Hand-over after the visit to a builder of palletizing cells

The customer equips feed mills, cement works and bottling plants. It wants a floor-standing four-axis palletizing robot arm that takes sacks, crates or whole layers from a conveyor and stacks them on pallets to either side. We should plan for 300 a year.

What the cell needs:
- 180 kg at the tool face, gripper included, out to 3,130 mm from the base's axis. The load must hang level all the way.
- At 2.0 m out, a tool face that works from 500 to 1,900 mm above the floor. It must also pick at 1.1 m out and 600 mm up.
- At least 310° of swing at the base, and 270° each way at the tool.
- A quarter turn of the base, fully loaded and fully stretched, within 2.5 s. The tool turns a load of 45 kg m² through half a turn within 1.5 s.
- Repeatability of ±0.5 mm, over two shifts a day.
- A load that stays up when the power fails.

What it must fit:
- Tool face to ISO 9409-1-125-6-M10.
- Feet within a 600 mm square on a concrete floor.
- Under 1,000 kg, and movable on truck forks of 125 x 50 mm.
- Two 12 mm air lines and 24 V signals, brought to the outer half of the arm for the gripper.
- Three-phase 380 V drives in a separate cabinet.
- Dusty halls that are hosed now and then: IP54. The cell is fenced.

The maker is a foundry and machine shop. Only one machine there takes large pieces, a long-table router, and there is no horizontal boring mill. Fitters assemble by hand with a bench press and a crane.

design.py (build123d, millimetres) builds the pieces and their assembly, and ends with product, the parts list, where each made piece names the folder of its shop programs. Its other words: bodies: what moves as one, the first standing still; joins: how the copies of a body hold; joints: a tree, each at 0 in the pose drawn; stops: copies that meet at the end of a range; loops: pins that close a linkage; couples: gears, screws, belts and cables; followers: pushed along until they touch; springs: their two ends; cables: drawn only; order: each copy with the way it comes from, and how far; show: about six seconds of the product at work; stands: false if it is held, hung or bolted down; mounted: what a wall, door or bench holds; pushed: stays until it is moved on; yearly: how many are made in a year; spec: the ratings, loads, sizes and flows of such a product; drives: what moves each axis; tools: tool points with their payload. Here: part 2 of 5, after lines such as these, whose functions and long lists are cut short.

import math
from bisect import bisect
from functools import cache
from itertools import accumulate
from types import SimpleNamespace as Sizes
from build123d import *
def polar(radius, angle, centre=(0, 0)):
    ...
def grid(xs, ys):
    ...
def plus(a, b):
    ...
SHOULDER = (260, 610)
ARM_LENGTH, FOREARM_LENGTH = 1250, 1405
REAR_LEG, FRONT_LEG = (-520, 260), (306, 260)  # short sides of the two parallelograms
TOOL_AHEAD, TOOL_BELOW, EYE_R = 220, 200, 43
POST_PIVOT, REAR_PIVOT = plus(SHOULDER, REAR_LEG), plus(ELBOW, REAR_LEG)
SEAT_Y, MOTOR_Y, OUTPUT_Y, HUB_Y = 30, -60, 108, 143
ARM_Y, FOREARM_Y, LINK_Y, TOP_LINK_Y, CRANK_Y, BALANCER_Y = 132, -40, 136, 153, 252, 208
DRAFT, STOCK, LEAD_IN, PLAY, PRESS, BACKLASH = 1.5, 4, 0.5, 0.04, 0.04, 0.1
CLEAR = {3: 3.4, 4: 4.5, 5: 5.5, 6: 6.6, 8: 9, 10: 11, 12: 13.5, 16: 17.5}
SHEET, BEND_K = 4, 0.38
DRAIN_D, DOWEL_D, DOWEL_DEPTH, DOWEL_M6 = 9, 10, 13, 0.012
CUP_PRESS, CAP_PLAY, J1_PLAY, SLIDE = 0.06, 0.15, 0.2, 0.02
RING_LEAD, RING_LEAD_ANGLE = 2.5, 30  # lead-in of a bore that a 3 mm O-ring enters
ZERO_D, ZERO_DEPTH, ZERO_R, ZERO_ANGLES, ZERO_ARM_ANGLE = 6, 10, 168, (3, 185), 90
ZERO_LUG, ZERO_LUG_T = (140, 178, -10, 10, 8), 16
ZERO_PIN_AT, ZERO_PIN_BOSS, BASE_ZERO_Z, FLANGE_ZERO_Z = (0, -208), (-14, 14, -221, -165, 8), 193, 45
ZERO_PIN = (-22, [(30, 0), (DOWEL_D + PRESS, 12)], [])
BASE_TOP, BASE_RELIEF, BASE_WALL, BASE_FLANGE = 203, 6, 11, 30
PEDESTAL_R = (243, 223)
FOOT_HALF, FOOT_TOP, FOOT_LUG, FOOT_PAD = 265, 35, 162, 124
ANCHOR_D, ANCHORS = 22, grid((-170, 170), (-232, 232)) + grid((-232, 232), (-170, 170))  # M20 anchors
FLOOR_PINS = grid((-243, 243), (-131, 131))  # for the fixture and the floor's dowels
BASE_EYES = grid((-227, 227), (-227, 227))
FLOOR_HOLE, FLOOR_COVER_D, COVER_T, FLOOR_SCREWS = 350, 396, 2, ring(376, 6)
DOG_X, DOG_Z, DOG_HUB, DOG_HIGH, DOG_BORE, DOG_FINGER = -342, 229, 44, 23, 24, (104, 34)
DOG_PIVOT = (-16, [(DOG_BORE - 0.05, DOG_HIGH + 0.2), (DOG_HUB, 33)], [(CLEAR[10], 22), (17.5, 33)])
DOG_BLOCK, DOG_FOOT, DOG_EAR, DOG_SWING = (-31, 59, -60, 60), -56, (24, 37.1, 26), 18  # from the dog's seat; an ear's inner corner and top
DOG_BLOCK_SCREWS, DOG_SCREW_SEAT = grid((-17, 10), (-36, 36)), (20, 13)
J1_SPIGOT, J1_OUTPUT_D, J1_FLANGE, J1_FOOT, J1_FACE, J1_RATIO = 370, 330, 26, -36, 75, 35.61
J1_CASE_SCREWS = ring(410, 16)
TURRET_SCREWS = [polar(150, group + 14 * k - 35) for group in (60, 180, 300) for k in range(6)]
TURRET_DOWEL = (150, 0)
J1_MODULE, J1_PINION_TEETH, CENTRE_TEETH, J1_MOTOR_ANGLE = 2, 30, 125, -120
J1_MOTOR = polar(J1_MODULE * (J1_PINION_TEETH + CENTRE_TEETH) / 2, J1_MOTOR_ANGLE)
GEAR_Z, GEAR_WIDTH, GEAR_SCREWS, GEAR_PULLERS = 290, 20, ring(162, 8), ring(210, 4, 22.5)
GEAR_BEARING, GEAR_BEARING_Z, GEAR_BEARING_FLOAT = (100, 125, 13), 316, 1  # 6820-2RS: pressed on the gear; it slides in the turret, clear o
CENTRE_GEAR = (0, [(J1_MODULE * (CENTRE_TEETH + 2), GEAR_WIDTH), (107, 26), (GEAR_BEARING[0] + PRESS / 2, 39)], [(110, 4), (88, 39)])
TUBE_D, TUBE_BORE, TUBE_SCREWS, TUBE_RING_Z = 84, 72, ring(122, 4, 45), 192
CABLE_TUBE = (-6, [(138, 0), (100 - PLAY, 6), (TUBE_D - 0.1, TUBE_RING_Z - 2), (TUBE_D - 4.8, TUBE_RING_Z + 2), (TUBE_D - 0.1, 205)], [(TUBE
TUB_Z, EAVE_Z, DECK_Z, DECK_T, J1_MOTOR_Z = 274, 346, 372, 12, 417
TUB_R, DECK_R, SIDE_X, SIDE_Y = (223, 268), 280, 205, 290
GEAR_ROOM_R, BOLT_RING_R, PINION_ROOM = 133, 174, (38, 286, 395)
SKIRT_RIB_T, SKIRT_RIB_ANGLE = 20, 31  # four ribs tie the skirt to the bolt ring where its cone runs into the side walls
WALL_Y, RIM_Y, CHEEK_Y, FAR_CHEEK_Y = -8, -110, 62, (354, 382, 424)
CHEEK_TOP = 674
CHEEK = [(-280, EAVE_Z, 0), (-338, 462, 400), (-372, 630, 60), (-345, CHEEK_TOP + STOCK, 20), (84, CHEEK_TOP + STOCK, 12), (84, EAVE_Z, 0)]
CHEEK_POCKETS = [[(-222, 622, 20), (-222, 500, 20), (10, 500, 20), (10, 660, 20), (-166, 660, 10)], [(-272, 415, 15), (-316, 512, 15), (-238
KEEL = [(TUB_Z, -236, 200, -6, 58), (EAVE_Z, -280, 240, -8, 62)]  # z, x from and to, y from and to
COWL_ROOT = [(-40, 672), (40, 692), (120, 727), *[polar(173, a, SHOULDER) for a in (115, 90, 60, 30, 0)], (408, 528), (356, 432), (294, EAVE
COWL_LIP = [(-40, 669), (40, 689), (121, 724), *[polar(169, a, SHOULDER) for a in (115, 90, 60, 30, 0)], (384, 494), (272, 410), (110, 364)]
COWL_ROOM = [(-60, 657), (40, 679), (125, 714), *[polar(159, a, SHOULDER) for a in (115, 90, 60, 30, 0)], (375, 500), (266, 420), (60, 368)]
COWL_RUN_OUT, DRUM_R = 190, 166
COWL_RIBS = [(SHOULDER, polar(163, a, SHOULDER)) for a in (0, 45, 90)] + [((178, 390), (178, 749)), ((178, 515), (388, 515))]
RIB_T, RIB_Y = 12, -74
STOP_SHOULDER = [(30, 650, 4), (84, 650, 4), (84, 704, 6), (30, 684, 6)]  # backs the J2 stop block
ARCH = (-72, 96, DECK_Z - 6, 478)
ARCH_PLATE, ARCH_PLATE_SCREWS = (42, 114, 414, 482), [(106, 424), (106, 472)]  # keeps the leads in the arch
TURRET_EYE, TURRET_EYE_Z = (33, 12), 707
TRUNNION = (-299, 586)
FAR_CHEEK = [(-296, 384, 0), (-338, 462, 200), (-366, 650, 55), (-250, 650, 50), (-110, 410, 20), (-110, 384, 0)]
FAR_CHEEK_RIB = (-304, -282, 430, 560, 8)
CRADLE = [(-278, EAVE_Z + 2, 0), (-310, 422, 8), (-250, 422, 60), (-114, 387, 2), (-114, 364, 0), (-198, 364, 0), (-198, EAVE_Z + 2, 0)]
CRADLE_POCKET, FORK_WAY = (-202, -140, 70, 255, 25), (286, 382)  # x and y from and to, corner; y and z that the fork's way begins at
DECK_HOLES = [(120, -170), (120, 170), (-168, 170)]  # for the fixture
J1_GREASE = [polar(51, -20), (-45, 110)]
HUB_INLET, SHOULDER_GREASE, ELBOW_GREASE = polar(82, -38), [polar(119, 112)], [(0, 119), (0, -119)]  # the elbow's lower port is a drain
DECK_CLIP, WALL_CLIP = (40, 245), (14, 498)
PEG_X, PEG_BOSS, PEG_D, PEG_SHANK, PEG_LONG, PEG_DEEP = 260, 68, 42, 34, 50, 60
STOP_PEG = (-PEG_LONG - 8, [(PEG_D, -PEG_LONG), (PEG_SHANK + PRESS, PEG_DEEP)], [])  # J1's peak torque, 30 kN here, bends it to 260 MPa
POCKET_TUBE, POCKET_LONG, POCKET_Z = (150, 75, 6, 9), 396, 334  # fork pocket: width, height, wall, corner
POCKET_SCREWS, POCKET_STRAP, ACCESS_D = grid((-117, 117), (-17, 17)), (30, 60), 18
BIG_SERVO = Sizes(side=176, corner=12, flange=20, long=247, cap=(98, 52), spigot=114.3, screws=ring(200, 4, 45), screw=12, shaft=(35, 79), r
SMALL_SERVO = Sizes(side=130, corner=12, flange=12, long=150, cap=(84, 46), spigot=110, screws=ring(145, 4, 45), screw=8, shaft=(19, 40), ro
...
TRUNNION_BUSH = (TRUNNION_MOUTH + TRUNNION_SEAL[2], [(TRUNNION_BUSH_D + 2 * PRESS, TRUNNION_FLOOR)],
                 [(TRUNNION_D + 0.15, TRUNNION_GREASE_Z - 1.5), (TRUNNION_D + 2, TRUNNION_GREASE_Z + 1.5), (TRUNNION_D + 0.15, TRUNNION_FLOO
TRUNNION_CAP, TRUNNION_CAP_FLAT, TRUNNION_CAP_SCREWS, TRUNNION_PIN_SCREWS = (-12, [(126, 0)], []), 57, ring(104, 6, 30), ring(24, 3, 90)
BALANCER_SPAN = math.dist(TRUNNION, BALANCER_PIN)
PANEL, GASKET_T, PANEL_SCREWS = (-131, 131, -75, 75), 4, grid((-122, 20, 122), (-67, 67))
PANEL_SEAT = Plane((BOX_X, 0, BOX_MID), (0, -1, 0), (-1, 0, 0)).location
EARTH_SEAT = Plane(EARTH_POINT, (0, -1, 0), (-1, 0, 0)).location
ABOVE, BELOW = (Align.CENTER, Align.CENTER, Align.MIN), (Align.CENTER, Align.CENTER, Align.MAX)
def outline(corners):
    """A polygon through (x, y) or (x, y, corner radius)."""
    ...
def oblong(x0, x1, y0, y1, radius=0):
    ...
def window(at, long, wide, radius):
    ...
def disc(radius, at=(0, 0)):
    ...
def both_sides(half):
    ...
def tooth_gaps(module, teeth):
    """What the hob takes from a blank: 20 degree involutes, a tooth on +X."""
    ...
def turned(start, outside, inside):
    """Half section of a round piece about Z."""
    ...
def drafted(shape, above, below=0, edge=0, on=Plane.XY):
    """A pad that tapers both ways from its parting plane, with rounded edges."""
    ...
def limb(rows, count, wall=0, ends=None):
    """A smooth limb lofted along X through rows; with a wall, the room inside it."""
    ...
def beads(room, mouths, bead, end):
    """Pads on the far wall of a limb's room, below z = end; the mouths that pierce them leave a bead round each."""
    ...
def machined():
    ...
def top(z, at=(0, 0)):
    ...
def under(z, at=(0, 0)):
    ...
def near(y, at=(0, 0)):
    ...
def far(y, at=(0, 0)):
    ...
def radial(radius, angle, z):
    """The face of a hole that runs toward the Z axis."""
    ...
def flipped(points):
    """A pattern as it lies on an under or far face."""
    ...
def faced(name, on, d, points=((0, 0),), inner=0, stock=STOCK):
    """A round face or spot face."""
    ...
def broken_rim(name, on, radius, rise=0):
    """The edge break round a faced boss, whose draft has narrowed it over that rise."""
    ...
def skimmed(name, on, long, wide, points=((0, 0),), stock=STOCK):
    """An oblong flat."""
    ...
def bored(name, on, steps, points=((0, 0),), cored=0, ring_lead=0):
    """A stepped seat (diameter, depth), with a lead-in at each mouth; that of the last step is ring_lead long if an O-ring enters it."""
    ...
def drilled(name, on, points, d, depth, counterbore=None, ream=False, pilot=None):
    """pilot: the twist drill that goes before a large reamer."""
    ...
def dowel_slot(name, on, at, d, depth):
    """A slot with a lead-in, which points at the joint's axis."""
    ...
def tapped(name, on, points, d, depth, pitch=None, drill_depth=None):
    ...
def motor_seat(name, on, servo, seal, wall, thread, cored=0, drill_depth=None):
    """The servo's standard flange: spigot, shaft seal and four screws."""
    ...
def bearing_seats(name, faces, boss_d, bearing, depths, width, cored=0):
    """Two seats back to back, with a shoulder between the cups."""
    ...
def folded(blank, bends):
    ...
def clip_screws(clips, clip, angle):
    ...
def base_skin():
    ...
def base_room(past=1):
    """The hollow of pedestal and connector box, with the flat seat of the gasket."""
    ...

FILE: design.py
def make_base():
    with BuildPart() as base:
        add(base_skin())
        add(base_room(), mode=Mode.SUBTRACT)
        drilled("locating holes", top(FOOT_TOP + 2), FLOOR_PINS, DOWEL_D, FOOT_TOP)
        middle = FOOT_HALF - FOOT_PAD / 2
        skimmed("foot pads", under(0), FOOT_PAD + 4, FOOT_PAD + 4, grid((-middle, middle), (-middle, middle)))
        faced("reducer face", top(BASE_TOP), 2 * PEDESTAL_R[1] + 6, inner=J1_SPIGOT - 2 * STOCK)
        broken_rim("reducer face", top(BASE_TOP), PEDESTAL_R[1] + (PEDESTAL_R[0] - PEDESTAL_R[1]) * STOCK / (BASE_TOP + STOCK - BASE_RELIEF))
        bored("reducer spigot", top(BASE_TOP), [(J1_SPIGOT + J1_PLAY, BASE_FLANGE + 1)], cored=J1_SPIGOT - 2 * STOCK, ring_lead=RING_LEAD)
        tapped("reducer screws", top(BASE_TOP), J1_CASE_SCREWS, 12, 22, drill_depth=26)
        faced("anchor and eyebolt seats", top(FOOT_TOP), 40, ANCHORS + BASE_EYES, stock=2)
        drilled("anchor holes", top(FOOT_TOP), ANCHORS, ANCHOR_D, FOOT_TOP)
        tapped("eyebolts", top(FOOT_TOP), BASE_EYES, 16, 30)
        pad = top(DOG_Z + DOG_FOOT, (DOG_X, 0))
        skimmed("dog block seat", pad, 104, 134, [(14, 0)], stock=2)
        tapped("dog block screws", pad, DOG_BLOCK_SCREWS, 12, 20, drill_depth=23)
        tapped("earth screw", Plane(EARTH_SEAT), [(0, 0)], 5, 13)
        drilled("J1 zero hole", near(-PEDESTAL_R[1] - 2), [(0, BASE_ZERO_Z)], ZERO_D, ZERO_DEPTH, ream=True)
        tapped("connector plate", Plane(PANEL_SEAT), PANEL_SCREWS, 5, 12)
        tapped("floor cover", under(BASE_RELIEF), FLOOR_SCREWS, 5, 14)
        machined()
    return base.part


# ======== Turret


def cowl_section(points, y):
    with BuildSketch(near(y)) as section:
        with BuildLine():
            Spline(*points)
            Polyline(points[-1], (points[0][0], points[-1][1]), points[0])
        make_face()
    return section.sketch


def shoulder_cowl():
    """The scooped housing round the J2 motor, with its drum and ribs."""
    with BuildPart() as scoop:
        extrude(cowl_section(COWL_ROOM, WALL_Y), WALL_Y - RIM_Y + 5, dir=(0, -1, 0))
        add(drafted(disc(DRUM_R, SHOULDER), WALL_Y - MOTOR_Y + 2, 0, 3, near(WALL_Y)), mode=Mode.SUBTRACT)
        with BuildSketch(near(WALL_Y)):
            for a, b in COWL_RIBS:
                with Locations(((a[0] + b[0]) / 2, (a[1] + b[1]) / 2)):
                    Rectangle(math.dist(a, b) + 8, RIB_T, rotation=math.degrees(math.atan2(b[1] - a[1], b[0] - a[0])))
            add(window(SHOULDER, BIG_SERVO.side + 6, BIG_SERVO.side + 6, 10), mode=Mode.SUBTRACT)
        extrude(amount=WALL_Y - RIB_Y, mode=Mode.SUBTRACT)
    with BuildPart() as cowl:
        loft([cowl_section(COWL_ROOT, SEAT_Y + STOCK), cowl_section(COWL_ROOT, WALL_Y - 12), cowl_section(COWL_LIP, RIM_Y)], ruled=True)
        add(scoop.part, mode=Mode.SUBTRACT)
        start = COWL_ROOT[0][0]
        extrude(top(TUB_Z) * outline([(start - 5, WALL_Y), (start + 5, WALL_Y), (COWL_RUN_OUT, RIM_Y - 1), (start - 5, RIM_Y - 1)]), 600, mode=Mode.SUBTRACT)
    return cowl.part


def cradle():
    with BuildPart() as ribs:
        extrude(near(FAR_CHEEK_Y[1] - 8) * outline(CRADLE), FAR_CHEEK_Y[1] - CHEEK_Y + 4)
        extrude(top(EAVE_Z) * oblong(*CRADLE_POCKET), 100, mode=Mode.SUBTRACT)
        extrude(Plane.YZ * oblong(FORK_WAY[0], FAR_CHEEK_Y[2], TUB_Z, FORK_WAY[1], 8), -400, mode=Mode.SUBTRACT)
    return ribs.part


@cache
def turret_tub():
    """What lies below the deck's edge."""
    with BuildPart() as tub:
        with Locations(top(TUB_Z - STOCK)):
            Cone(*TUB_R, EAVE_Z - TUB_Z + STOCK, align=ABOVE)
        add(drafted(oblong(-SIDE_X, SIDE_X, -SIDE_Y - STOCK, SIDE_Y + STOCK, 30), 0, EAVE_Z - TUB_Z - 8, 6, top(EAVE_Z)))
        loft([top(z) * oblong(*plan, 8) for z, *plan in KEEL])
        add(drafted(disc(PEG_BOSS / 2, (PEG_X, 0)), 0, EAVE_Z - TUB_Z + STOCK, 0, top(EAVE_Z)))
    return tub.part


@cache
def turret_top():
    """Deck, motor pedestal, wall, cheeks and shoulder."""
    with BuildPart() as works:
        with BuildSketch(mode=Mode.PRIVATE) as deck:
            Circle(DECK_R)
            RectangleRounded(2 * SIDE_X, 2 * (SIDE_Y + STOCK), 30)
            fillet([v for v in deck.vertices() if abs(v.Y) < SIDE_X and abs(v.X) < DECK_R - 1], 40)
        add(drafted(outline(CHEEK), 12, CHEEK_Y - WALL_Y - 12, 7, near(WALL_Y + 12)))
        for pocket in CHEEK_POCKETS:
            add(drafted(outline(pocket), CHEEK_Y - WALL_Y - 14, 0, 6, near(CHEEK_Y)), mode=Mode.SUBTRACT)
        add(shoulder_cowl())
        add(drafted(outline(STOP_SHOULDER), 0, CHEEK_Y - SEAT_Y - 2, 0, near(SEAT_Y)))
        add(drafted(Rot(0, 0, ZERO_ANGLES[0]) * oblong(*ZERO_LUG), 0, SEAT_Y - WALL_Y - 13, 2, near(WALL_Y + 12, SHOULDER)))
        add(reducer_room(far(SEAT_Y, SHOULDER)), mode=Mode.SUBTRACT)
        extrude(near(CHEEK_Y + 1) * oblong(*ARCH, 25), CHEEK_Y - WALL_Y + 10, mode=Mode.SUBTRACT)
        add(cradle())
        add(drafted(deck.sketch, DECK_Z - EAVE_Z, 0, 5, top(EAVE_Z)))
        add(drafted(window((0, 0), BIG_SERVO.side + 4, BIG_SERVO.side + 4, 16), J1_MOTOR_Z + STOCK - DECK_Z + 8, 0, 0, top(DECK_Z - 8, J1_MOTOR).rotated((0, 0, J1_MOTOR_ANGLE))))
        add(drafted(disc(19, TURRET_EYE), 50, 0, 0, top(TURRET_EYE_Z + 2 - 50)))
        add(drafted(outline(FAR_CHEEK), 12, FAR_CHEEK_Y[1] - FAR_CHEEK_Y[0] - 12, 5, near(FAR_CHEEK_Y[0] + 12)))
        add(drafted(disc(64, TRUNNION), 8, FAR_CHEEK_Y[2] + 2 - FAR_CHEEK_Y[0] - 10, 0, near(FAR_CHEEK_Y[0] + 10)))
        add(drafted(oblong(*FAR_CHEEK_RIB), 0, FAR_CHEEK_Y[2] - FAR_CHEEK_Y[1] - 4, 3, near(FAR_CHEEK_Y[1] - 2)))
        add(drafted(disc(58, TRUNNION), 12, 0, 0, near(WALL_Y + 10)))
        for at, d in ((TRUNNION, TRUNNION_CORE), (SHOULDER, SEAL_CORE)):
            extrude(near(FAR_CHEEK_Y[2] + STOCK) * disc(d / 2, at), FAR_CHEEK_Y[2] - RIM_Y, mode=Mode.SUBTRACT)
    return works.part


@cache
def turret_room():
    """Gear case and lightening pocket under the deck"""
    roof, low = DECK_Z - DECK_T, TUB_Z - STOCK - 1
    with BuildPart() as room:
        with Locations(top(low)):
            Cone(TUB_R[0] - 14, TUB_R[1] - 6, roof - low, align=ABOVE)
        extrude(top(low) * oblong(12 - SIDE_X, SIDE_X - 12, 20 - SIDE_Y, SIDE_Y - 20, 24), roof - low)
        with BuildSketch(top(low)):
            Circle(BOLT_RING_R)
            add(disc(PINION_ROOM[0] + 12, J1_MOTOR))
            add(disc(PEG_BOSS / 2 - 3, (PEG_X, 0)))
            add(oblong(*ZERO_PIN_BOSS))
            Rectangle(2 * DECK_R, 14)
            for way in (1, -1):
                Rectangle(2 * DECK_R, SKIRT_RIB_T, rotation=way * SKIRT_RIB_ANGLE)
            Circle(GEAR_ROOM_R, mode=Mode.SUBTRACT)
        extrude(amount=roof - low, mode=Mode.SUBTRACT)
        extrude(top(GEAR_BEARING_Z - 2) * disc(GEAR_BEARING[1] / 2 + 9), roof - GEAR_BEARING_Z + 2, mode=Mode.SUBTRACT)
        extrude(top(PINION_ROOM[1]) * disc(PINION_ROOM[0], J1_MOTOR), PINION_ROOM[2] - PINION_ROOM[1])
        extrude(top(low) * disc(TUBE_D / 2 - STOCK), DECK_Z - low)
    return room.part


def make_turret():
    with BuildPart() as turret:
        add(turret_tub())
        add(turret_top())
        add(turret_room(), mode=Mode.SUBTRACT)
        drilled("fixture holes", top(DECK_Z), DECK_HOLES, DRAIN_D, DECK_T + 1)
        # underside: J1
        faced("underside", under(TUB_Z), 2 * TUB_R[0] + 12, inner=2 * GEAR_ROOM_R)
        seat = under(BASE_TOP + J1_FACE)
        bored("J1 output pilot", under(TUB_Z), [(J1_OUTPUT_D + SLIDE, BASE_TOP + J1_FACE - TUB_Z)], cored=2 * GEAR_ROOM_R)
        tapped("J1 output screws", seat, flipped(TURRET_SCREWS), 12, 23)
        dowel_slot("J1 dowel slot", seat, TURRET_DOWEL, DOWEL_D, DOWEL_DEPTH)
        bored("gear bearing and tube", under(GEAR_BEARING_Z - 2), [(GEAR_BEARING[1] + SLIDE, GEAR_BEARING[2] + 2 + GEAR_BEARING_FLOAT), (117, 36), (TUBE_D, DECK_Z - GEAR_BEARING_Z + 3)], cored=TUBE_D - 2 * STOCK, ring_lead=RING_LEAD)
        faced("stop peg seat", under(TUB_Z, (PEG_X, 0)), PEG_BOSS + 4)
        bored("stop peg", under(TUB_Z, (PEG_X, 0)), [(PEG_SHANK, PEG_DEEP)])
        drilled("zero pin", under(TUB_Z, ZERO_PIN_AT), [(0, 0)], DOWEL_D, DOWEL_DEPTH, ream=True)
        # top: J1 motor, post, eyebolt
        pedestal = top(J1_MOTOR_Z, J1_MOTOR).rotated((0, 0, J1_MOTOR_ANGLE))
        skimmed("J1 motor face", pedestal, BIG_SERVO.side + 4, BIG_SERVO.side + 4)
        motor_seat("J1 motor", pedestal, BIG_SERVO, BIG_SEAL, J1_MOTOR_Z - PINION_ROOM[2], 24)
        post = top(CHEEK_TOP, (POST_PIVOT[0], 0))
        skimmed("post seat", post, 320, 84, [(58, 27)])
        tapped("post screws", post, POST_SCREWS, 12, 25)
        drilled("post dowels", post, POST_DOWELS, POST_DOWEL[0], POST_DOWEL[1] / 2 + 1, ream=True, pilot=POST_DOWEL[0] - 0.5)
        faced("eyebolt seat", top(TURRET_EYE_Z, TURRET_EYE), 40, stock=2)
        tapped("eyebolt", top(TURRET_EYE_Z), [TURRET_EYE], 16, 30)
        tapped("J1 grease ports", top(DECK_Z), J1_GREASE, 10, DECK_T + 2, pitch=1, drill_depth=2 * DECK_T)
        tapped("conduit clip screws", top(DECK_Z), clip_screws([DECK_CLIP], WIDE_CLIP, 0), 4, 11)
        tapped("motor lead clip screws", near(WALL_Y), clip_screws([WALL_CLIP], MOTOR_CLIP, 0), 4, 11)
        tapped("arch plate screws", near(WALL_Y), ARCH_PLATE_SCREWS, 5, 11)
        # shoulder
        joint_housing("J2", near(MOTOR_Y, SHOULDER), far(SEAT_Y, SHOULDER), SHOULDER_GREASE, 2, SEAL_CORE)
        stop_and_zero(0, far(SEAT_Y, SHOULDER), CHEEK_Y - SEAT_Y)
        # trunnions and fork pockets
        for on in (near(WALL_Y, TRUNNION), far(FAR_CHEEK_Y[2], TRUNNION)):
            faced("trunnion face", on, 132, inner=TRUNNION_CORE, stock=2)
            bored("trunnion bore", on, [(TRUNNION_D, CHEEK_Y - WALL_Y + 1)], cored=TRUNNION_CORE)
            tapped("trunnion cap screws", on, TRUNNION_CAP_SCREWS, 6, 14)
        for on in (near(-SIDE_Y, (0, POCKET_Z)), far(SIDE_Y, (0, POCKET_Z))):
            skimmed("fork pocket seat", on, 2 * SIDE_X - 4, 96, [(0, -6 * on.y_dir.Z)])
            tapped("fork pocket screws", on, POCKET_SCREWS, 10, 23)
        machined()
    return turret.part


def reducer_room(seat):
    floor, r = MOTOR_Y + MOTOR_WALL - SEAT_Y, REDUCER_ROOM_R
    with BuildPart() as room:
        revolve(Plane.XZ * outline([(0, floor), (r - 1.5, floor, 5), (r, 2), (r + 3, STOCK + 1), (0, STOCK + 1)]), Axis.Z)
    return seat * room.part


def joint_housing(name, motor_face, seat, ports, port_height, cored=0):
    """The seats that shoulder and elbow share: motor on one side, reducer on the other."""
    skimmed(f"{name} motor face", motor_face, BIG_SERVO.side + 4, BIG_SERVO.side + 4, stock=2)
    motor_seat(f"{name} motor", motor_face, BIG_SERVO, BIG_SEAL, MOTOR_WALL, 23, cored, drill_depth=26)  # blind: the grease lies behind
    tapped(f"{name} grease ports", motor_face.offset(port_height), ports, 10, 12, pitch=1, drill_depth=MOTOR_WALL + port_height + 2)
    faced(f"{name} reducer face", seat, REDUCER_FACE_D, inner=2 * REDUCER_ROOM_R - 4)
    bored(f"{name} reducer seat", seat, [(BIG_RV.spigot, BIG_RV.seat + 2)], cored=2 * REDUCER_ROOM_R - 4, ring_lead=RING_LEAD)
    tapped(f"{name} reducer screws", seat, BIG_RV.case_screws, BIG_RV.screw, 29, drill_depth=SEAT_Y - MOTOR_Y + 3)


def stop_and_zero(k, seat, shoulder):
    """Beside the reducer of J2 or J3: the stop block's slot and screws, and the zero hole."""
    name, middle = f"J{k + 2}", polar(STOP_R, -STOP_ANGLES[k])
    skimmed(f"{name} stop slot", seat, *STOP_SLOT, [middle], stock=shoulder)
    tapped(f"{name} stop screws", seat, [plus(middle, (0, v)) for v in STOP_SCREWS], 12, 26, drill_depth=30)
    drilled(f"{name} zero hole", seat, [polar(ZERO_R, -ZERO_ANGLES[k])], ZERO_D, ZERO_DEPTH, ream=True)


# ======== Lower arm


def lug_points(points, x, angle, way):
    """Points of a stop lug, in the arm's plane."""
    turn = angle + way * STOP_RUN
    return [polar(way * (STOP.post / 2 + STOP_PAD[2] + back), turn + 90, polar(along, turn, (x, 0))) for along, back in points]


def lug_roots():
    return [drafted(outline([(*p, 4) for p in lug_points(LUG_ROOT, *lug)]), ARM_Y - LUG_ROOT_Y[0], LUG_ROOT_Y[1] - ARM_Y, 2) for lug in STOP_LUGS]


def arm_skin():
    with BuildPart() as skin:
        add(limb(ARM_ROWS, 40, ends=ARM_ENDS))
        for x, angle in zip((0, ARM_LENGTH), ZERO_ANGLES):
            add(drafted(disc(ARM_PAD_R, (x, 0)), ARM_Y - OUTPUT_Y + 5 + STOCK - 2, 0, 0, top(2)))
            add(drafted(oblong(*ZERO_LUG), ZERO_LUG_T / 2, ZERO_LUG_T / 2, 2, top(0, (x, 0)).rotated((0, 0, angle - ZERO_ARM_ANGLE))))
        for lug in STOP_LUGS:
            add(drafted(outline([(*p, 4) for p in lug_points(LUG, *lug)]), ARM_Y - LUG_Y, 16, 2))
        add(lug_roots())
        add(drafted(window(*ARM_REST), 0, 21, 1, top(ARM_ROWS[4][3] + 20)))
        add(drafted(Rot(0, 0, ARM_PIN_ANGLE) * both_sides(ARM_EAR), ARM_Y - ARM_EAR_Y[0], ARM_EAR_Y[1] - ARM_Y, 3))
        add(drafted(disc(ARM_PIN_BOSS, ARM_PIN), 12, ARM_PIN_Y - ARM_Y + 2, 2))
    return skin.part


def arm_recess(x, way):
    """Outline of the scoop round a hub's screws; its narrow end is the mouth for the harness."""
    big, reach, small = ARM_RECESS
    lean = math.degrees(math.acos((big - small) / reach))
    with BuildSketch() as scoop:
        with BuildLine():
            ThreePointArc(polar(big, lean), (-big, 0), polar(big, -lean))
            ThreePointArc(polar(small, lean, (reach, 0)), (reach + small, 0), polar(small, -lean, (reach, 0)))
            for a in (lean, -lean):
                Line(polar(big, a), polar(small, a, (reach, 0)))
        make_face()
    return Pos(x, 0) * Rot(0, 0, 90 - 84 * way) * scoop.sketch


def arm_openings():
    """Two scoops and two windows; they carry the core."""
    return [drafted(arm_recess(x, way), 0, 150) for x, way in ((0, 1), (ARM_LENGTH, -1))] + [drafted(window(at, *ARM_WINDOW), 45) for at in ARM_WINDOWS]


def arm_room():
    floor, inside = ARM_Y - HUB_Y - 2, limb(ARM_ROWS[2:-1], 16, ARM_WALL)
    with BuildPart() as room:
        add(inside)
        add(beads(inside, [arm_recess(0, 1), arm_recess(ARM_LENGTH, -1)], ARM_BEAD, floor), mode=Mode.SUBTRACT)
        with Locations(top(floor), top(floor, (ARM_LENGTH, 0))):
            Cylinder(ARM_PAD_R + 4, 60, align=ABOVE, mode=Mode.SUBTRACT)
        add(lug_roots(), mode=Mode.SUBTRACT)
        for opening, start in zip(arm_openings(), (under(floor), under(floor), top(2), top(2))):
            add(opening.solid().split(start))
    return room.part


def make_lower_arm():
    with BuildPart() as arm:
        add(arm_skin())
        add(arm_room(), mode=Mode.SUBTRACT)
        for name, x, angle in zip(("J2", "J3"), (0, ARM_LENGTH), ZERO_ANGLES):
            face, floor, back = top(ARM_Y - OUTPUT_Y + 5, (x, 0)), top(ARM_Y - OUTPUT_Y, (x, 0)), under(ARM_Y - HUB_Y, (x, 0))
            faced(f"{name} hub face", face, 2 * ARM_PAD_R + 4)
            broken_rim(f"{name} hub face", face, ARM_PAD_R, face.origin.Z - 2)
            bored(f"{name} output pilot", face, [(BIG_RV.output, 5)])
            faced(f"{name} room for the pinion's screw", floor.offset(-3), 40, stock=3)
            dowel_slot(f"{name} dowel slot", floor, BIG_RV.dowel, DOWEL_D, DOWEL_DEPTH)
            faced(f"{name} screw face", back, 2 * ARM_RECESS[0] - 8, stock=2)
            drilled(f"{name} output screws", floor, BIG_RV.output_screws, CLEAR[16], HUB_Y - OUTPUT_Y + 3)
            tapped(f"{name} grease inlet", back, [HUB_INLET], 10, 10, pitch=1, drill_depth=HUB_Y - OUTPUT_Y + 1)
            drilled(f"{name} zero hole", top(ZERO_LUG_T / 2, (x, 0)), [polar(ZERO_R, angle - ZERO_ARM_ANGLE)], ZERO_D, ZERO_LUG_T + 1, ream=True)
        tapped("holes in the elbow's lug", top(ARM_Y - LUG_Y), lug_points(LUG_HOLES, *STOP_LUGS[-1]), 6, 12)
        stub_seat("crank stub", under(ARM_Y - HUB_Y, (ARM_LENGTH, 0)))
        pin = under(ARM_Y - ARM_PIN_Y, ARM_PIN)
        faced("crank pin face", pin, 2 * ARM_PIN_BOSS + 2, stock=2)
        bored("crank pin seat", pin, [(ROD_BEARING[0], 1 - CRANK_PIN[0])])
        tapped("crank pin screw", pin.offset(CRANK_PIN[0] - 1), [(0, 0)], 12, 22, drill_depth=36)
        for row, ties in ((ARM_ROWS[4], ARM_TIES[:2]), (ARM_ROWS[6], ARM_TIES[2:])):
            drilled("cable tie holes", under(row[3] - 3), flipped(ties), 6, 2 * ARM_WALL)
        machined()
    return arm.part


def stub_seat(name, on):
    bored(f"{name} pilot", on, [(STUB_PILOT, 5)])
    tapped(f"{name} screws", on, STUB_SCREWS, 10, 21)


# ======== Forearm


def forearm_bosses():
    """They carry the J3 stop block and the peg."""
    face = FOREARM_PEG_Y + STOCK - FOREARM_Y
    return [drafted(oblong(*STOP_BOSS), 0, face - STOP_BOSS_DEEP, 2, top(-STOP_BOSS_DEEP)), drafted(disc(FOREARM_PEG_BOSS, FOREARM_PEG_AT), 12, face)]

def forearm_skin():
    radius, half = FOREARM_DRUM
    with BuildPart() as skin:
        add(limb(FOREARM_ROWS, 20))
        add(drafted(disc(radius), half, 0, 5))
        add(drafted(disc(radius), 0, half + STOCK))
        add(drafted(disc(TIP_R, (FOREARM_LENGTH, 0)), HUB_WIDTH / 2 + STOCK, HUB_WIDTH / 2 + STOCK))
        add(drafted(oblong(*ELBOW_EAR, 8), half + 2, 10))
        for x in USER_BOSSES:
            add(drafted(oblong(x - 11, x + 11, 130, USER_BOSS_TOP, 5), 13, 13, 4))
        add(drafted(oblong(*BRACKET_PAD, 80, BRACKET_PAD_TOP, 4), 14, 14, 2))
        add(forearm_bosses())
        add(drafted(Rot(0, 0, ZERO_ANGLES[1]) * oblong(*ZERO_LUG), 0, half - 1))
        add(reducer_room(under(-half)), mode=Mode.SUBTRACT)
        floor = FOREARM_Y - MOTOR_Y + 2
        add(drafted(disc(FOREARM_RECESS_R + 2), 0, half + 3 - floor, 0, top(half + 3)), mode=Mode.SUBTRACT)
        add([drafted(window(rib, *ELBOW_RIB), 12, 0, 2, top(floor - 1)) for rib in ELBOW_RIBS])
        add([drafted(disc(PORT_BOSS[0], port), PORT_BOSS[1] + 1, 0, 2, top(floor - 1)) for port in ELBOW_GREASE])
    return skin.part


def forearm_openings():
    return [drafted(window(at, *FOREARM_WINDOW), 0, 70, on=top(-20)) for at in FOREARM_WINDOWS]


def forearm_room():
    inside = limb(FOREARM_ROWS[:-1], 18, FOREARM_WALL)
    with BuildPart() as room:
        add(inside)
        add(beads(inside, [window(at, *FOREARM_WINDOW) for at in FOREARM_WINDOWS], FOREARM_BEAD, 0), mode=Mode.SUBTRACT)
        Cylinder(FOREARM_DRUM[0] - 1, 200, mode=Mode.SUBTRACT)
        add(forearm_bosses()[1], mode=Mode.SUBTRACT)
        extrude(top(2) * window(FOREARM_PEG_AT, *FOREARM_PEG_RIB), FOREARM_DRUM[1], mode=Mode.SUBTRACT)
        extrude(top(2 - STOP_BOSS_DEEP) * oblong(FOREARM_RECESS_R - 20, STOP_BOSS[1] + 2, -STOP.wide / 2 - 6, STOP.wide / 2 + 6, 10), -50, mode=Mode.SUBTRACT)
        add(forearm_openings())
    return room.part


def make_forearm():
    with BuildPart() as forearm:
        add(forearm_skin())
        add(forearm_room(), mode=Mode.SUBTRACT)
        joint_housing("J3", top(FOREARM_Y - MOTOR_Y), under(FOREARM_Y - SEAT_Y), ELBOW_GREASE, 2 + PORT_BOSS[1])
        broken_rim("J3 reducer face", under(FOREARM_Y - SEAT_Y), *FOREARM_DRUM)
        stop_and_zero(1, under(FOREARM_Y - SEAT_Y), FOREARM_PEG_Y + STOCK - SEAT_Y)
        peg = under(FOREARM_Y - FOREARM_PEG_Y, FOREARM_PEG_AT)
        faced("peg face", peg, 2 * FOREARM_PEG_BOSS + 2)
        bored("peg seat", peg, [(FOREARM_PEG_D, 1 - FOREARM_PEG[0])])
        tip = (FOREARM_LENGTH, 0)
        bearing_seats("wrist", (top(HUB_WIDTH / 2, tip), under(-HUB_WIDTH / 2, tip)), 2 * TIP_R, HUB_BEARING, HUB_SEATS[::-1], HUB_WIDTH, HUB_CORE - 6)
        tapped("wrist cap screws", top(HUB_WIDTH / 2, tip), HUB_CAP_SCREWS, 6, 13)
        skimmed("elbow plate seat", top(FOREARM_DRUM[1]), 48, 60, [(34, 183)], stock=2)
        tapped("elbow plate screws", top(FOREARM_DRUM[1]), ELBOW_PLATE_SCREWS, 6, 16)
        tapped("lead bracket screws", top(FOREARM_Y - MOTOR_Y + 2), [(LEAD_BRACKET_X + v, u) for u, v in LEAD_BRACKET_SCREWS], 5, 11)
        tapped("user bosses", far(USER_BOSS_TOP), [(x, 0) for x in USER_BOSSES], 8, 16)
        tapped("air bracket screws", far(BRACKET_PAD_TOP), [(x, 0) for x, _ in AIR_BRACKET_SCREWS], 6, 16)
        drilled("fixture holes", top(FOREARM_ROWS[-3][4] + 1), FOREARM_HOLES, 6, FOREARM_WALL + 3)
        machined()
    return forearm.part


# ======== Wrist body


def wrist_skin():
    parting = near(WRIST_PARTING)
    host = TOP_LINK_Y - EYE_WIDTH / 2 - EYE_GAP
    with BuildPart() as skin:
        add(drafted(outline(HORN), WRIST_PARTING - HORN_Y[0], HORN_Y[1] - WRIST_PARTING, 3, parting))
        for pocket in HORN_POCKETS:
            add(drafted(outline([(*p, 3) for p in pocket]), 0, HORN_POCKET_DEPTH - 1, 0, near(HORN_Y[0])), mode=Mode.SUBTRACT)
        add(drafted(outline([(x, z, max(r, 15)) for x, z, r in POT]), WRIST_PARTING - WRIST_NEAR, 0, 8, parting))
        add(drafted(outline([(x, z, max(r, 15)) for x, z, r in POT]), 0, 4, 3, parting))
        add(drafted(oblong(*HORN_BACK_POCKET, 14), 13, 0, 4, near(HORN_Y[1])), mode=Mode.SUBTRACT)
        add(drafted(disc(CRANK_HUB_R), WRIST_PARTING - EAR_Y + STOCK, HORN_Y[1] - WRIST_PARTING + 2, 2, parting))
        add(drafted(disc(EAR_POCKET[0]), HORN_Y[1] + 3 - EAR_POCKET[1], 0, 8, near(HORN_Y[1] + 3)), mode=Mode.SUBTRACT)
        add(drafted(disc(EYE_R, FRONT_LEG), WRIST_PARTING - host + HOST_WIDTH + 2, host - WRIST_PARTING + 2, 3, parting))
        add(drafted(oblong(*WRIST_PLATE_PAD, 6), WRIST_NEAR - WRIST_PLATE_Y + 12, 0, 0, near(WRIST_NEAR + 10)))
        add([drafted(oblong(*WRIST_USER_PAD), 4, 0, 1, near(WRIST_NEAR + 2, hole)) for hole in WRIST_USER_HOLES[:2]])
        add(drafted(oblong(*EYE_NUB), 9, 9, 2, near(WRIST_PARTING, FRONT_LEG)))
    return skin.part


def wrist_room():
    with BuildPart() as room:
        extrude(near(HORN_Y[0] - 0.5) * outline(POT_ROOM), HORN_Y[0] - 0.5 - POT_ROOM_NEAR)
        extrude(top(POT_TOP) * oblong(POT[0][0] - 1, POT[-1][0] + 1, WRIST_NEAR - 1, HORN_Y[0] - 0.5), 40)
        extrude(top(POT_FLOOR + 2) * window((TOOL_AHEAD, 0), 122, 122, 12), -10, mode=Mode.SUBTRACT)
        extrude(near(POT_ROOM_NEAR + 1) * oblong(*WRIST_WINDOW, 8), POT_ROOM_NEAR - WRIST_PLATE_Y + 4)
    return room.part


def make_wrist_body():
    host, axis = TOP_LINK_Y - EYE_WIDTH / 2 - EYE_GAP, (TOOL_AHEAD, 0)
    with BuildPart() as wrist:
        add(wrist_skin())
        add(wrist_room(), mode=Mode.SUBTRACT)
        drilled("fixture holes", far(HORN_Y[1]), flipped(WRIST_HOLES), 6, HORN_Y[1] - HORN_Y[0] - HORN_POCKET_DEPTH + 2)
        drilled("drain", near(WRIST_NEAR), [POT_DRAIN], 6, 15)
        x, y, z = J4_INLET
        tapped("grease inlet", far(WRIST_FAR, (x, z)), [(0, 0)], 10, 8, pitch=1)
        drilled("grease way", far(WRIST_FAR, (x, z)), [(0, 0)], 5, WRIST_FAR - y)
        drilled("grease way's mouth", under(POT_BOTTOM + SMALL_RV.seat, (x, y)), [(0, 0)], 6, 4)
        drilled("J4 zero hole", far(WRIST_FAR, (TOOL_AHEAD, z)), [(0, 0)], ZERO_D, ZERO_DEPTH, ream=True)
        faced("stub face", near(EAR_Y), 2 * CRANK_HUB_R + 4)
        stub_seat("wrist stub", near(EAR_Y))
        for on in (near(host - HOST_WIDTH, FRONT_LEG), far(host, FRONT_LEG)):
            faced("pin face", on, 2 * EYE_R + 4, stock=2)
        bored("pin bore", far(host, FRONT_LEG), [(PIVOT_BEARING[0], HOST_WIDTH + 3)])
        skimmed("cable plate seat", near(WRIST_PLATE_Y), 116, 102, [(148, 3)], stock=2)
        tapped("cable plate screws", near(WRIST_PLATE_Y), WRIST_PLATE_SCREWS, 5, 11)
        tapped("user holes", near(WRIST_NEAR - 2), WRIST_USER_HOLES, 6, 9, drill_depth=11)
        skimmed("reducer face", under(POT_BOTTOM, axis), 190, 200, stock=6)
        bored("reducer spigot", under(POT_BOTTOM, axis), [(SMALL_RV.spigot, SMALL_RV.seat + 0.5)], ring_lead=RING_LEAD / 2)
        tapped("reducer screws", under(POT_BOTTOM, axis), SMALL_RV.case_screws, 6, 14, drill_depth=16)
        skimmed("motor face", top(POT_FLOOR, axis), 124, 124, stock=2)
        motor_seat("J4 motor", top(POT_FLOOR, axis), SMALL_SERVO, SMALL_SEAL, POT_FLOOR - POT_BOTTOM - SMALL_RV.seat, 23)
        tapped("lid screws", top(POT_TOP), LID_SCREWS, 4, 10)
        machined()
    return wrist.part


# ======== Levelling linkage


def link_skin(long, wide, bow, pads, nub_angle):
    with BuildSketch() as bar:
        with BuildLine():
            for y in (-wide / 2, wide / 2):
                ThreePointArc((0, y), (long / 2, y + bow), (long, y)) if bow else Line((0, y), (long, y))
            for x in (0, long):
                Line((x, -wide / 2), (x, wide / 2))
        make_face()
        fillet(bar.vertices(), 12)
    with BuildPart() as skin:
        add(drafted(bar.sketch, LINK_T / 2, LINK_T / 2, 9))
        for x in (0, long):
            add(drafted(disc(EYE_R, (x, 0)), EYE_WIDTH / 2 + STOCK, EYE_WIDTH / 2 + STOCK))
            add(drafted(oblong(*EYE_NUB), 9, 9, 2, top(0, (x, 0)).rotated((0, 0, nub_angle))))
        for at in pads:
            add(drafted(window(at, 22, 34, 4), LINK_T / 2 + 3, LINK_T / 2 + 3, 1.5))
    return skin.part


def link_eyes(long, pads, capped_near):
    tapped("fixture holes", top(LINK_T / 2 + 3), pads, 8, 16, drill_depth=LINK_T + 7)
    for x in (0, long):
        faces = (top(EYE_WIDTH / 2, (x, 0)), under(-EYE_WIDTH / 2, (x, 0)))
        bearing_seats("eye", faces, 2 * EYE_R, PIVOT_BEARING, (PIVOT_SEAT, PIVOT_SEAT), EYE_WIDTH, EYE_CORE - 6)
        tapped("cap screws", faces[x != capped_near], PIVOT_CAP_SCREWS, 5, 14)


def rear_link_skin():
    return link_skin(ARM_LENGTH, REAR_LINK_WIDTH, REAR_LINK_BOW, REAR_LINK_PADS, 180)


def top_link_skin():
    return link_skin(FOREARM_LENGTH, TOP_LINK_WIDTH, 0, TOP_LINK_PADS, 0)


def make_rear_link():
    with BuildPart() as link:
        add(rear_link_skin())
        link_eyes(ARM_LENGTH, REAR_LINK_PADS, capped_near=ARM_LENGTH)
        machined()
    return link.part


def make_top_link():
    with BuildPart() as link:
        add(top_link_skin())
        link_eyes(FOREARM_LENGTH, TOP_LINK_PADS, capped_near=0)
        machined()
    return link.part


CRANK_HUB_Z = CRANK_Y - HUB_Y - HUB_START
CRANK_PINS = [(at, CRANK_Y - y - EYE_WIDTH / 2 - EYE_GAP) for at, y in ((REAR_LEG, LINK_Y), (FRONT_LEG, TOP_LINK_Y))]


def crank_skin():
    with BuildSketch() as frame:
        add(outline(CRANK))
        add(outline(CRANK_WINDOW), mode=Mode.SUBTRACT)
    with BuildPart() as blends:
        with Locations(*[top(CRANK_T / 2, at) for at, _ in CRANK_PINS]):
            Cone(EYE_R + 2 * CRANK_BLEND, EYE_R - 3, CRANK_BLEND, align=ABOVE)
        add(drafted(offset(frame.sketch, -7.5, mode=Mode.PRIVATE), CRANK_T), mode=Mode.INTERSECT)
    with BuildPart() as skin:
        add([drafted(frame.sketch, CRANK_T / 2, CRANK_T / 2, 6), blends.part])
        add(drafted(disc(CRANK_HUB_R), CRANK_HUB_Z + STOCK, CRANK_HUB_WIDTH - CRANK_HUB_Z + STOCK))
        for at, z in CRANK_PINS:
            add(drafted(disc(EYE_R, at), z + 2, CRANK_T / 2 + 4, 3))
        add([drafted(outline(pocket), CRANK_POCKET_DEPTH, 0, 5, top(-CRANK_T / 2)) for pocket in CRANK_POCKETS], mode=Mode.SUBTRACT)
        add(drafted(disc(17, CRANK_BOSS), CRANK_T / 2 + 4, 0, 2))
        for at, angle, wide in CRANK_PADS:
            add(drafted(window((0, 0), 22, wide, 4), CRANK_T / 2 + 3, 0, 1.5, top(0, at).rotated((0, 0, angle))))
    return skin.part


def make_bell_crank():
    with BuildPart() as crank:
        add(crank_skin())
        back, boss = under(CRANK_HUB_Z - CRANK_HUB_WIDTH), CRANK_T / 2 + 4
        bearing_seats("hub", (top(CRANK_HUB_Z), back), 2 * CRANK_HUB_R, HUB_BEARING, HUB_SEATS, CRANK_HUB_WIDTH, HUB_CORE - 6)
        tapped("hub cap screws", back, HUB_CAP_SCREWS, 6, 13)
        for at, z in CRANK_PINS:
            faced("pin face", top(z, at), 2 * EYE_R + 4, stock=2)
            bored("pin bore", top(z, at), [(PIVOT_BEARING[0], CRANK_PIN_SEAT + 1)])
            bored("pin head recess", under(-boss, at), [(60, boss + z - CRANK_PIN_SEAT)])
        tapped("fixture hole", top(boss), [CRANK_BOSS], 8, 20, drill_depth=2 * boss - CRANK_POCKET_DEPTH)
        tapped("bracket screws", under(-CRANK_T / 2), flipped(CRANK_BRACKET_SCREWS), 8, 20, drill_depth=CRANK_T + 1)
        machined()
    return crank.part


def post_skin():
    parting, foot, host = near(POST_PARTING), CHEEK_TOP - POST_PIVOT[1], LINK_Y - EYE_WIDTH / 2 - EYE_GAP
    with BuildPart() as skin:
        add(drafted(oblong(*POST_FOOT, foot - STOCK, foot + POST_FOOT_T + 3, 5), POST_PARTING - WALL_Y, 8, 2, parting))
        add(drafted(oblong(*POST_COLUMN[:2], foot + 10, POST_COLUMN[2], 8), 44, 10, 5, parting))
        add(drafted(oblong(POST_COLUMN[0] + 4, POST_COLUMN[1] - 2, POST_NECK, 0, 8), 2, host - POST_PARTING - 4, 1.5, parting))
        add(drafted(disc(EYE_R - 2), POST_PARTING - host + HOST_WIDTH + 2, host - POST_PARTING + 2, 0, parting))
        add(drafted(outline(POST_GUSSET), 9, 6, 0, parting))
    return skin.part


def make_link_post():
    foot, host = CHEEK_TOP - POST_PIVOT[1], LINK_Y - EYE_WIDTH / 2 - EYE_GAP
    with BuildPart() as post:
        add(post_skin())
        skimmed("foot", under(foot), 170, 96, [(-8, -29)])
        drilled("dowels", under(foot), flipped(POST_DOWELS), POST_DOWEL[0], POST_DOWEL[1] / 2 + 1, ream=True, pilot=POST_DOWEL[0] - 0.5)
        drilled("screw holes", under(foot), flipped(POST_SCREWS), CLEAR[12], POST_FOOT_T + 4)
        faced("screw seats", top(foot + POST_FOOT_T), 20, POST_SCREWS, stock=3)
        faced("pin head face", near(host - HOST_WIDTH), 66, stock=2)
        faced("link face", far(host), 2 * EYE_R + 4, stock=2)
        bored("pin bore", near(host - HOST_WIDTH), [(PIVOT_BEARING[0], HOST_WIDTH + 3)])
        machined()
    return post.part


# ======== Spring balancer


def lobed(inset, crown=0):
    """The four-spring section, seen along the rod."""
    (y, z), r = LOBES[-1], LOBE_R - inset
    with BuildSketch() as section:
        with Locations(*LOBES):
            Circle(r)
        Rectangle(2 * y, 2 * (CAN_WAIST - inset))
        edge, ridge = polar(r, crown, (y, z)), y + r / math.cos(math.radians(crown)) + z * math.tan(math.radians(crown))
        Polygon((ridge, 0), edge, (-edge[0], edge[1]), (-ridge, 0), (-edge[0], -edge[1]), (edge[0], -edge[1]), align=None)
        fillet([v for v in section.vertices() if abs(abs(v.Y) - CAN_WAIST + inset) < 0.01], 6 + inset / 2)
    return section.sketch


def can_skin():
    high, wide = CAN_FLANGE[1], CAN_FLANGE[3] + 10
    with BuildPart() as skin:
        extrude(Plane.YZ.offset(CAN_REAR) * lobed(0, DRAFT), CAN_FRONT + STOCK + 1 - CAN_REAR)
        add(drafted(oblong(CAN_REAR - 40, CAN_FRONT + STOCK, -high, high, CAN_NOSE_R), wide, wide), mode=Mode.INTERSECT)
        with BuildPart(mode=Mode.ADD):
            extrude(Plane.YZ.offset(CAN_REAR - 10) * oblong(-high - 2, high + 2, *CAN_FLANGE[2:], 16), CAN_FLANGE_T + 20)
            add(drafted(oblong(CAN_REAR - 6, CAN_REAR + CAN_FLANGE_T + 2, -high - 1.9, high + 1.9), wide, wide), mode=Mode.INTERSECT)
        for way in (top, under):
            add(drafted(disc(CAN_BOSS[0] + 3), CAN_BOSS[1] + 2, 0, 0, way(0)))
        add(drafted(oblong(*CAN_FOOT, 8), CAN_FOOT_LONG, 10, 3))
    return skin.part


def can_room():
    with BuildPart() as room:
        extrude(Plane.YZ.offset(CAN_REAR) * lobed(CAN_WALL, DRAFT), CAN_FRONT - CAN_END - CAN_REAR)
        extrude(Plane.YZ.offset(CAN_REAR) * window((0, 0), 2 * CAN_FLANGE[1] + 6, 2 * CAN_FLANGE[3] + 4, 0), -10)
        extrude(Plane.YZ.offset(ROD_BUSH[0]) * disc(ROD_BUSH_D / 2 + 8), CAN_END, mode=Mode.SUBTRACT)
        extrude(Plane.YZ.offset(ROD_BUSH[0]) * disc(ROD_CORE / 2), CAN_FRONT + 2 * STOCK - ROD_BUSH[0])
        for lobe in LOBES:
            extrude(Plane.YZ.offset(CAN_FRONT - CAN_END) * Pos(*lobe) * spring_seat_flat(), -SPRING_SPIGOT, mode=Mode.SUBTRACT)
    return room.part


def make_balancer_housing():
    rear, front = Plane((CAN_REAR, 0, 0), (0, 1, 0), (-1, 0, 0)), Plane.YZ.offset(CAN_FRONT)
    with BuildPart() as can:
        add(can_skin())
        add(can_room(), mode=Mode.SUBTRACT)
        drilled("fixture holes", front.offset(STOCK), [(y, 0) for y, _ in LOBES[::2]], 8, CAN_END + STOCK + 1)
        for on in (top(CAN_WAIST), under(-CAN_WAIST)):
            drilled("fixture holes", on, CAN_HOLES, 6, CAN_WALL + 1)
        tapped("cover screws", rear, CAN_SCREWS, 8, 12, drill_depth=14)
        faced("bush face", front, 112, inner=ROD_CORE, stock=2 * STOCK)
        bored("rod bush", front, [(ROD_BUSH_D, 41)], cored=ROD_CORE)
        for on in (top(CAN_BOSS[1]), under(-CAN_BOSS[1])):
            faced("trunnion face", on, 2 * CAN_BOSS[0] + 6, stock=2)
            bored("trunnion bush", on, [(TRUNNION_BUSH_D, TRUNNION_SEAT)])
        machined()
    return can.part


def round_piece(steps):
    with BuildPart() as piece:
        revolve(turned(*steps), Axis.Z)
    return piece.part


def pierced(shape, *holes):
    """A flat with round holes: (points, diameter) for each kind."""
    with BuildSketch() as flat:
        add(shape)
        for points, d in holes:
            with Locations(*points):
                Circle(d / 2, mode=Mode.SUBTRACT)
    return flat.sketch


def sheet_piece(flat, thickness=SHEET, bends=()):
    with BuildPart() as piece:
        extrude(flat, thickness)
        if bends:
            add(folded(piece.part.solid(), bends), mode=Mode.REPLACE)
    return piece.part


def balancer_cover_flat():
    return pierced(oblong(*CAN_FLANGE, 16), (CAN_SCREWS, CLEAR[8]))


def make_balancer_cover():
    with BuildPart() as cover:
        extrude(balancer_cover_flat(), CAN_COVER_T)
        tapped("jacking hole", under(0), [(0, 0)], JACK_PLUG[0], CAN_COVER_T + 3, pitch=JACK_PLUG[2])
        machined()
    return cover.part


def spring_plate_flat():
    return pierced(lobed(CAN_WALL + PISTON_GAP), ([(0, 0)], PISTON_BORE - 2 * STOCK))


def make_spring_plate():
    with BuildPart() as plate:
        extrude(spring_plate_flat(), PISTON_T)
        drilled("fixture holes", top(PISTON_T), LOBES, 8, PISTON_T + 1)
        bored("hub seat", under(0), [(PISTON_BORE, PISTON_T + 0.5)], cored=PISTON_BORE - 2 * STOCK)
        machined()
    return plate.part


def make_piston_hub():
    return round_piece(PISTON_HUB)


def guide_section():
    """Half section of a guide cup: from the floor's edge over each sleeve to the hole."""
    hole, neck = SPRING_SEAT[0] / 2 + 0.5, GUIDE.long - GUIDE.lead
    lean, points = neck * math.tan(math.radians(GUIDE.draft)), []
    for outside, bore in GUIDE.sleeves:
        a, b = outside / 2, bore / 2
        points += [(a, GUIDE.floor, 0.4) if points else (a, 0), (a - lean, neck), (a - lean - 0.4, GUIDE.long), (b + lean + 0.4, GUIDE.long), (b + lean, neck), (b, GUIDE.floor, 0.8)]
    return outline(points + [(hole + 0.1, GUIDE.floor), (hole, 0)])


def make_spring_guide():
    with BuildPart() as cup:
        revolve(Plane.XZ * guide_section(), Axis.Z)
    return cup.part


def spring_seat_flat():
    return pierced(disc(SPRING_SEAT[0] / 2), ([(0, 0)], SPRING_SEAT[1]))


def make_spring_seat():
    return sheet_piece(spring_seat_flat(), SPRING_SPIGOT)


def make_balancer_rod():
    with BuildPart() as rod:
        revolve(turned(*BALANCER_ROD), Axis.Z)
        for angle in (0, 180):
            skimmed("spanner flat", radial(ROD_FLATS.across / 2, angle, ROD_FLATS.at), ROD_FLATS.long, ROD_D + 10, stock=(ROD_D - ROD_FLATS.across) / 2)
        machined()
    return rod.part


BUSH_PORT, EYE_PORT = radial(ROD_COLLAR[0] / 2, 0, ROD_GREASE_X), radial(ROD_EYE_R, 90, 0)


def make_rod_bush():
    with BuildPart() as bush:
        revolve(turned(*ROD_BUSH), Axis.Z)
        tapped("grease port", BUSH_PORT, [(0, 0)], 6, 7, drill_depth=14)
        machined()
    return bush.part


def make_rod_spacer():
    return round_piece(ROD_SPACER)


def coil_spring(size):
    with BuildPart() as spring:
        Cylinder(size.outer / 2, size.end - size.start, align=ABOVE)
        Hole(size.outer / 2 - size.wire)
    return spring.part


def make_outer_spring():
    return coil_spring(OUTER_SPRING)


def make_middle_spring():
    return coil_spring(MIDDLE_SPRING)


def make_inner_spring():
    return coil_spring(INNER_SPRING)


def make_outer_seat_washer():
    return washer(*OUTER_WASHER)


def make_middle_seat_washer():
    return washer(*MIDDLE_WASHER)


def make_inner_seat_washer():
    return washer(*INNER_WASHER)


ROD_EYE_LONG = round(BALANCER_SPAN - BALANCER_ROD[1][3][1], 2)


def rod_eye_outline():
    with BuildSketch() as eye:
        Circle(ROD_EYE_R)
        add(oblong(-ROD_EYE_LONG, 0, -ROD_EYE_NECK / 2, ROD_EYE_NECK / 2))
        fillet([v for v in eye.vertices() if -ROD_EYE_R < v.X < 0], 20)
    return eye.sketch


def make_rod_eye():
    with BuildPart() as eye:
        extrude(rod_eye_outline(), ROD_EYE_T / 2, both=True)
        faced("head", top(ROD_BEARING[2] / 2), 2 * ROD_EYE_R + 4, stock=(ROD_EYE_T - ROD_BEARING[2]) / 2)
        bored("bearing seat", top(ROD_BEARING[2] / 2), [(ROD_BEARING[1] - PRESS / 2, ROD_BEARING[2]), (ROD_BEARING[1] - 5, ROD_EYE_T + 6)])
        tapped("grease port", EYE_PORT, [(0, 0)], 6, 7, drill_depth=14)
        tapped("rod thread", Plane((-ROD_EYE_LONG, 0, 0), (0, 1, 0), (-1, 0, 0)), [(0, 0)], ROD_THREAD, ROD_EYE_THREAD, pitch=ROD_PITCH)
        machined()
    return eye.part


def make_balancer_pin():
    return round_piece(CRANK_PIN)


def make_trunnion_bush():
    return round_piece(TRUNNION_BUSH)


def make_trunnion_pin():
    with BuildPart() as pin:
        revolve(turned(*TRUNNION_PIN), Axis.Z)
        tapped("cap screws", under(0), flipped(TRUNNION_PIN_SCREWS), 6, 14)
        drilled("grease way", under(0), [(0, 0)], 10, TRUNNION_GREASE_Z + 3)
        drilled("grease hole", radial(TRUNNION_D / 2, 0, TRUNNION_GREASE_Z), [(0, 0)], 3, TRUNNION_D / 2 - 3)  # on the unloaded side
        machined()
    return pin.part


def make_trunnion_cap():
    with BuildPart() as cap:
        revolve(turned(*TRUNNION_CAP), Axis.Z)
        drilled("screw holes", under(TRUNNION_CAP[0]), flipped(TRUNNION_CAP_SCREWS + TRUNNION_PIN_SCREWS), CLEAR[6], 13, counterbore=(11, 7))
        tapped("grease port", under(TRUNNION_CAP[0]), [(0, 0)], 6, 14)
        skimmed("flat", radial(TRUNNION_CAP_FLAT, 180, TRUNNION_CAP[0] / 2), 22, 76, stock=TRUNNION_CAP[1][0][0] / 2 - TRUNNION_CAP_FLAT)
        machined()
    return cap.part


# ======== Drive pieces


def pinion(steps, servo, module, teeth):
    (_, start), (_, end) = steps[1][-2:]
    wide, high, _ = servo.key
    with BuildPart() as gear:
        revolve(turned(*steps), Axis.Z)
        extrude([top(start) * gap for gap in tooth_gaps(module, teeth)], end - start, dir=(0, 0, 1), mode=Mode.SUBTRACT)
        extrude(top(steps[0]) * oblong(0, keyway_floor(servo), -wide / 2, wide / 2), steps[2][0][1] - steps[0], mode=Mode.SUBTRACT)  # DIN 6885
    return gear.part


def keyway_floor(servo):
    return servo.shaft[0] / 2 + servo.key[1] * 0.375 + 0.3


def make_j1_pinion():
    return pinion(J1_PINION, BIG_SERVO, J1_MODULE, J1_PINION_TEETH)


def make_arm_pinion():
    return pinion(ARM_PINION, BIG_SERVO, BIG_RV.module, BIG_RV.teeth[0])


def make_wrist_pinion():
    return pinion(WRIST_PINION, SMALL_SERVO, SMALL_RV.module, SMALL_RV.teeth[0])

def make_centre_gear():
    with BuildPart() as gear:
        revolve(turned(*CENTRE_GEAR), Axis.Z)
        drilled("screw holes", top(GEAR_WIDTH), GEAR_SCREWS, CLEAR[8], GEAR_WIDTH + 1)
        faced("screw seats", top(GEAR_WIDTH - 10), 15, GEAR_SCREWS, stock=10)
        tapped("puller holes", top(GEAR_WIDTH), GEAR_PULLERS, 8, GEAR_WIDTH + 3)
        machined()
        extrude(tooth_gaps(J1_MODULE, CENTRE_TEETH), GEAR_WIDTH, dir=(0, 0, 1), mode=Mode.SUBTRACT)
    return gear.part


def make_cable_tube():
    with BuildPart() as tube:
        revolve(turned(*CABLE_TUBE), Axis.Z)
        drilled("screw holes", under(CABLE_TUBE[0]), TUBE_SCREWS, CLEAR[6], 7)
        machined()
    return tube.part


FLANGE_PORT = radial(FLANGE_R, *J4_OUTLET)


def make_tool_flange():
    face = top(TOOL_BELOW + POT_BOTTOM)
    with BuildPart() as flange:
        revolve(turned(*TOOL_FLANGE), Axis.Z)
        drilled("output screws", face, SMALL_RV.output_screws, CLEAR[SMALL_RV.output_screw], 29, counterbore=FLANGE_SCREW_SEAT)
        tapped("tool screws", face, TOOL_HOLES, 10, 18)
        drilled("tool dowel", face, [TOOL_DOWEL], DOWEL_D, DOWEL_DEPTH, ream=True)
        tapped("grease outlet", FLANGE_PORT, [(0, 0)], 10, 10, pitch=1, drill_depth=FLANGE_R)
        drilled("grease way", under(SMALL_RV.face), [(0, 0)], 12, J4_OUTLET[1] - SMALL_RV.face + 5)
        drilled("J4 zero hole", radial(FLANGE_R, 270, FLANGE_ZERO_Z), [(0, 0)], ZERO_D, ZERO_DEPTH, ream=True)
        dowel_slot("output dowel slot", under(SMALL_RV.face), SMALL_RV.dowel, SMALL_RV.dowel_d, 9)
        machined()
    return flange.part


# ======== Pivots


def make_link_pin():
    return round_piece(LINK_PIN)


def make_long_link_pin():
    return round_piece(LONG_LINK_PIN)


def make_seal_spacer():
    return round_piece(PIVOT_SPACER)


def make_pivot_shim():
    return round_piece(PIVOT_SHIM)


def make_hub_shim():
    return round_piece(HUB_SHIM)


def make_crank_shim():
    return round_piece(CRANK_SHIM)


def bearing_cap(steps, screws, size):
    with BuildPart() as cap:
        revolve(turned(*steps), Axis.Z)
        drilled("screw holes", top(steps[1][-1][1]), screws, CLEAR[size], steps[1][-1][1] - steps[1][0][1] + 1)
        machined()
    return cap.part


def make_pivot_cap():
    return bearing_cap(PIVOT_CAP, PIVOT_CAP_SCREWS, 5)


def make_hub_cap():
    return bearing_cap(HUB_CAP, HUB_CAP_SCREWS, 6)


def flanged_stub(steps):
    with BuildPart() as stub:
        revolve(turned(*steps), Axis.Z)
        drilled("screw holes", top(STUB_FLANGE), STUB_SCREWS, CLEAR[10], STUB_FLANGE + 1, counterbore=(17.5, 10))
        machined()
    return stub.part


def make_stub_shaft():
    return flanged_stub(STUB)


def make_crank_stub():
    return flanged_stub(CRANK_STUB)


# ======== Stops


def make_stop_peg():
    with BuildPart() as peg:
        revolve(turned(*STOP_PEG), Axis.Z)
        tapped("puller thread", under(STOP_PEG[0]), [(0, 0)], 12, 18)
        machined()
    return peg.part


def make_forearm_peg():
    return round_piece(FOREARM_PEG)


def make_zero_pin():
    return round_piece(ZERO_PIN)


def make_peg_sleeve():
    with BuildPart() as sleeve:
        Cylinder(PEG_D / 2, PEG_LONG, align=BELOW)
        Hole(PEG_SHANK / 2)
    return sleeve.part


def stop_dog_outline():
    with BuildSketch() as dog:
        Circle(DOG_HUB / 2)
        add(oblong(0, DOG_FINGER[0], -DOG_FINGER[1] / 2, DOG_FINGER[1] / 2, 3))
        fillet([v for v in dog.vertices() if 0 < v.X < DOG_HUB / 2], 12)
    return dog.sketch


def make_stop_dog():
    with BuildPart() as dog:
        extrude(stop_dog_outline(), DOG_HIGH)
        bored("pivot bore", top(DOG_HIGH), [(DOG_BORE, DOG_HIGH + 1)])
        machined()
    return dog.part


def make_dog_pivot():
    return round_piece(DOG_PIVOT)


def make_dog_block():
    (back, front, _, half), (ear_x, ear_y, high) = DOG_BLOCK, DOG_EAR
    with BuildPart() as block:
        extrude(top(DOG_FOOT) * oblong(*DOG_BLOCK), high - DOG_FOOT)
        for on in (under(DOG_FOOT), top(high)):
            skimmed("sawn end", on, front - back, 2 * half, [((back + front) / 2, 0)], stock=1)
        skimmed("dog's seat", top(0), ear_x - back + 12, 2 * half + 24, [((ear_x + back - 12) / 2, 0)], stock=high)
        skimmed("slot between the ears", top(0), front - ear_x + 24, 2 * ear_y, [((ear_x + front) / 2, 0)], stock=high)
        bored("pivot seat", top(0), [(DOG_BORE, -DOG_PIVOT[0])])
        tapped("pivot screw", top(DOG_PIVOT[0]), [(0, 0)], 10, 20)
        drilled("screw holes", top(0), DOG_BLOCK_SCREWS, CLEAR[12], 1 - DOG_FOOT, counterbore=DOG_SCREW_SEAT)
        machined()
    return block.part


def stop_block_outline():
    """Foot and post, seen along the joint's radius."""
    half = [(STOP.wide / 2, 0, 1), (STOP.wide / 2, STOP.foot, 1), (STOP.post / 2, STOP.foot, 12), (STOP.post / 2, STOP.high, 0.5)]
    return outline(half + [(-x, y, r) for x, y, r in reversed(half)])


def make_stop_block():
    with BuildPart() as block:
        extrude(stop_block_outline(), STOP_PAD[0] / 2, both=True)
        drilled("screw holes", near(0), [(x, 0) for x in STOP_SCREWS], CLEAR[12], STOP.foot + 1)
        machined()
    return block.part


def stop_pad_flat():
    return window((0, 0), *STOP_PAD[:2], 2)


def make_stop_pad():
    return sheet_piece(stop_pad_flat(), STOP_PAD[2])
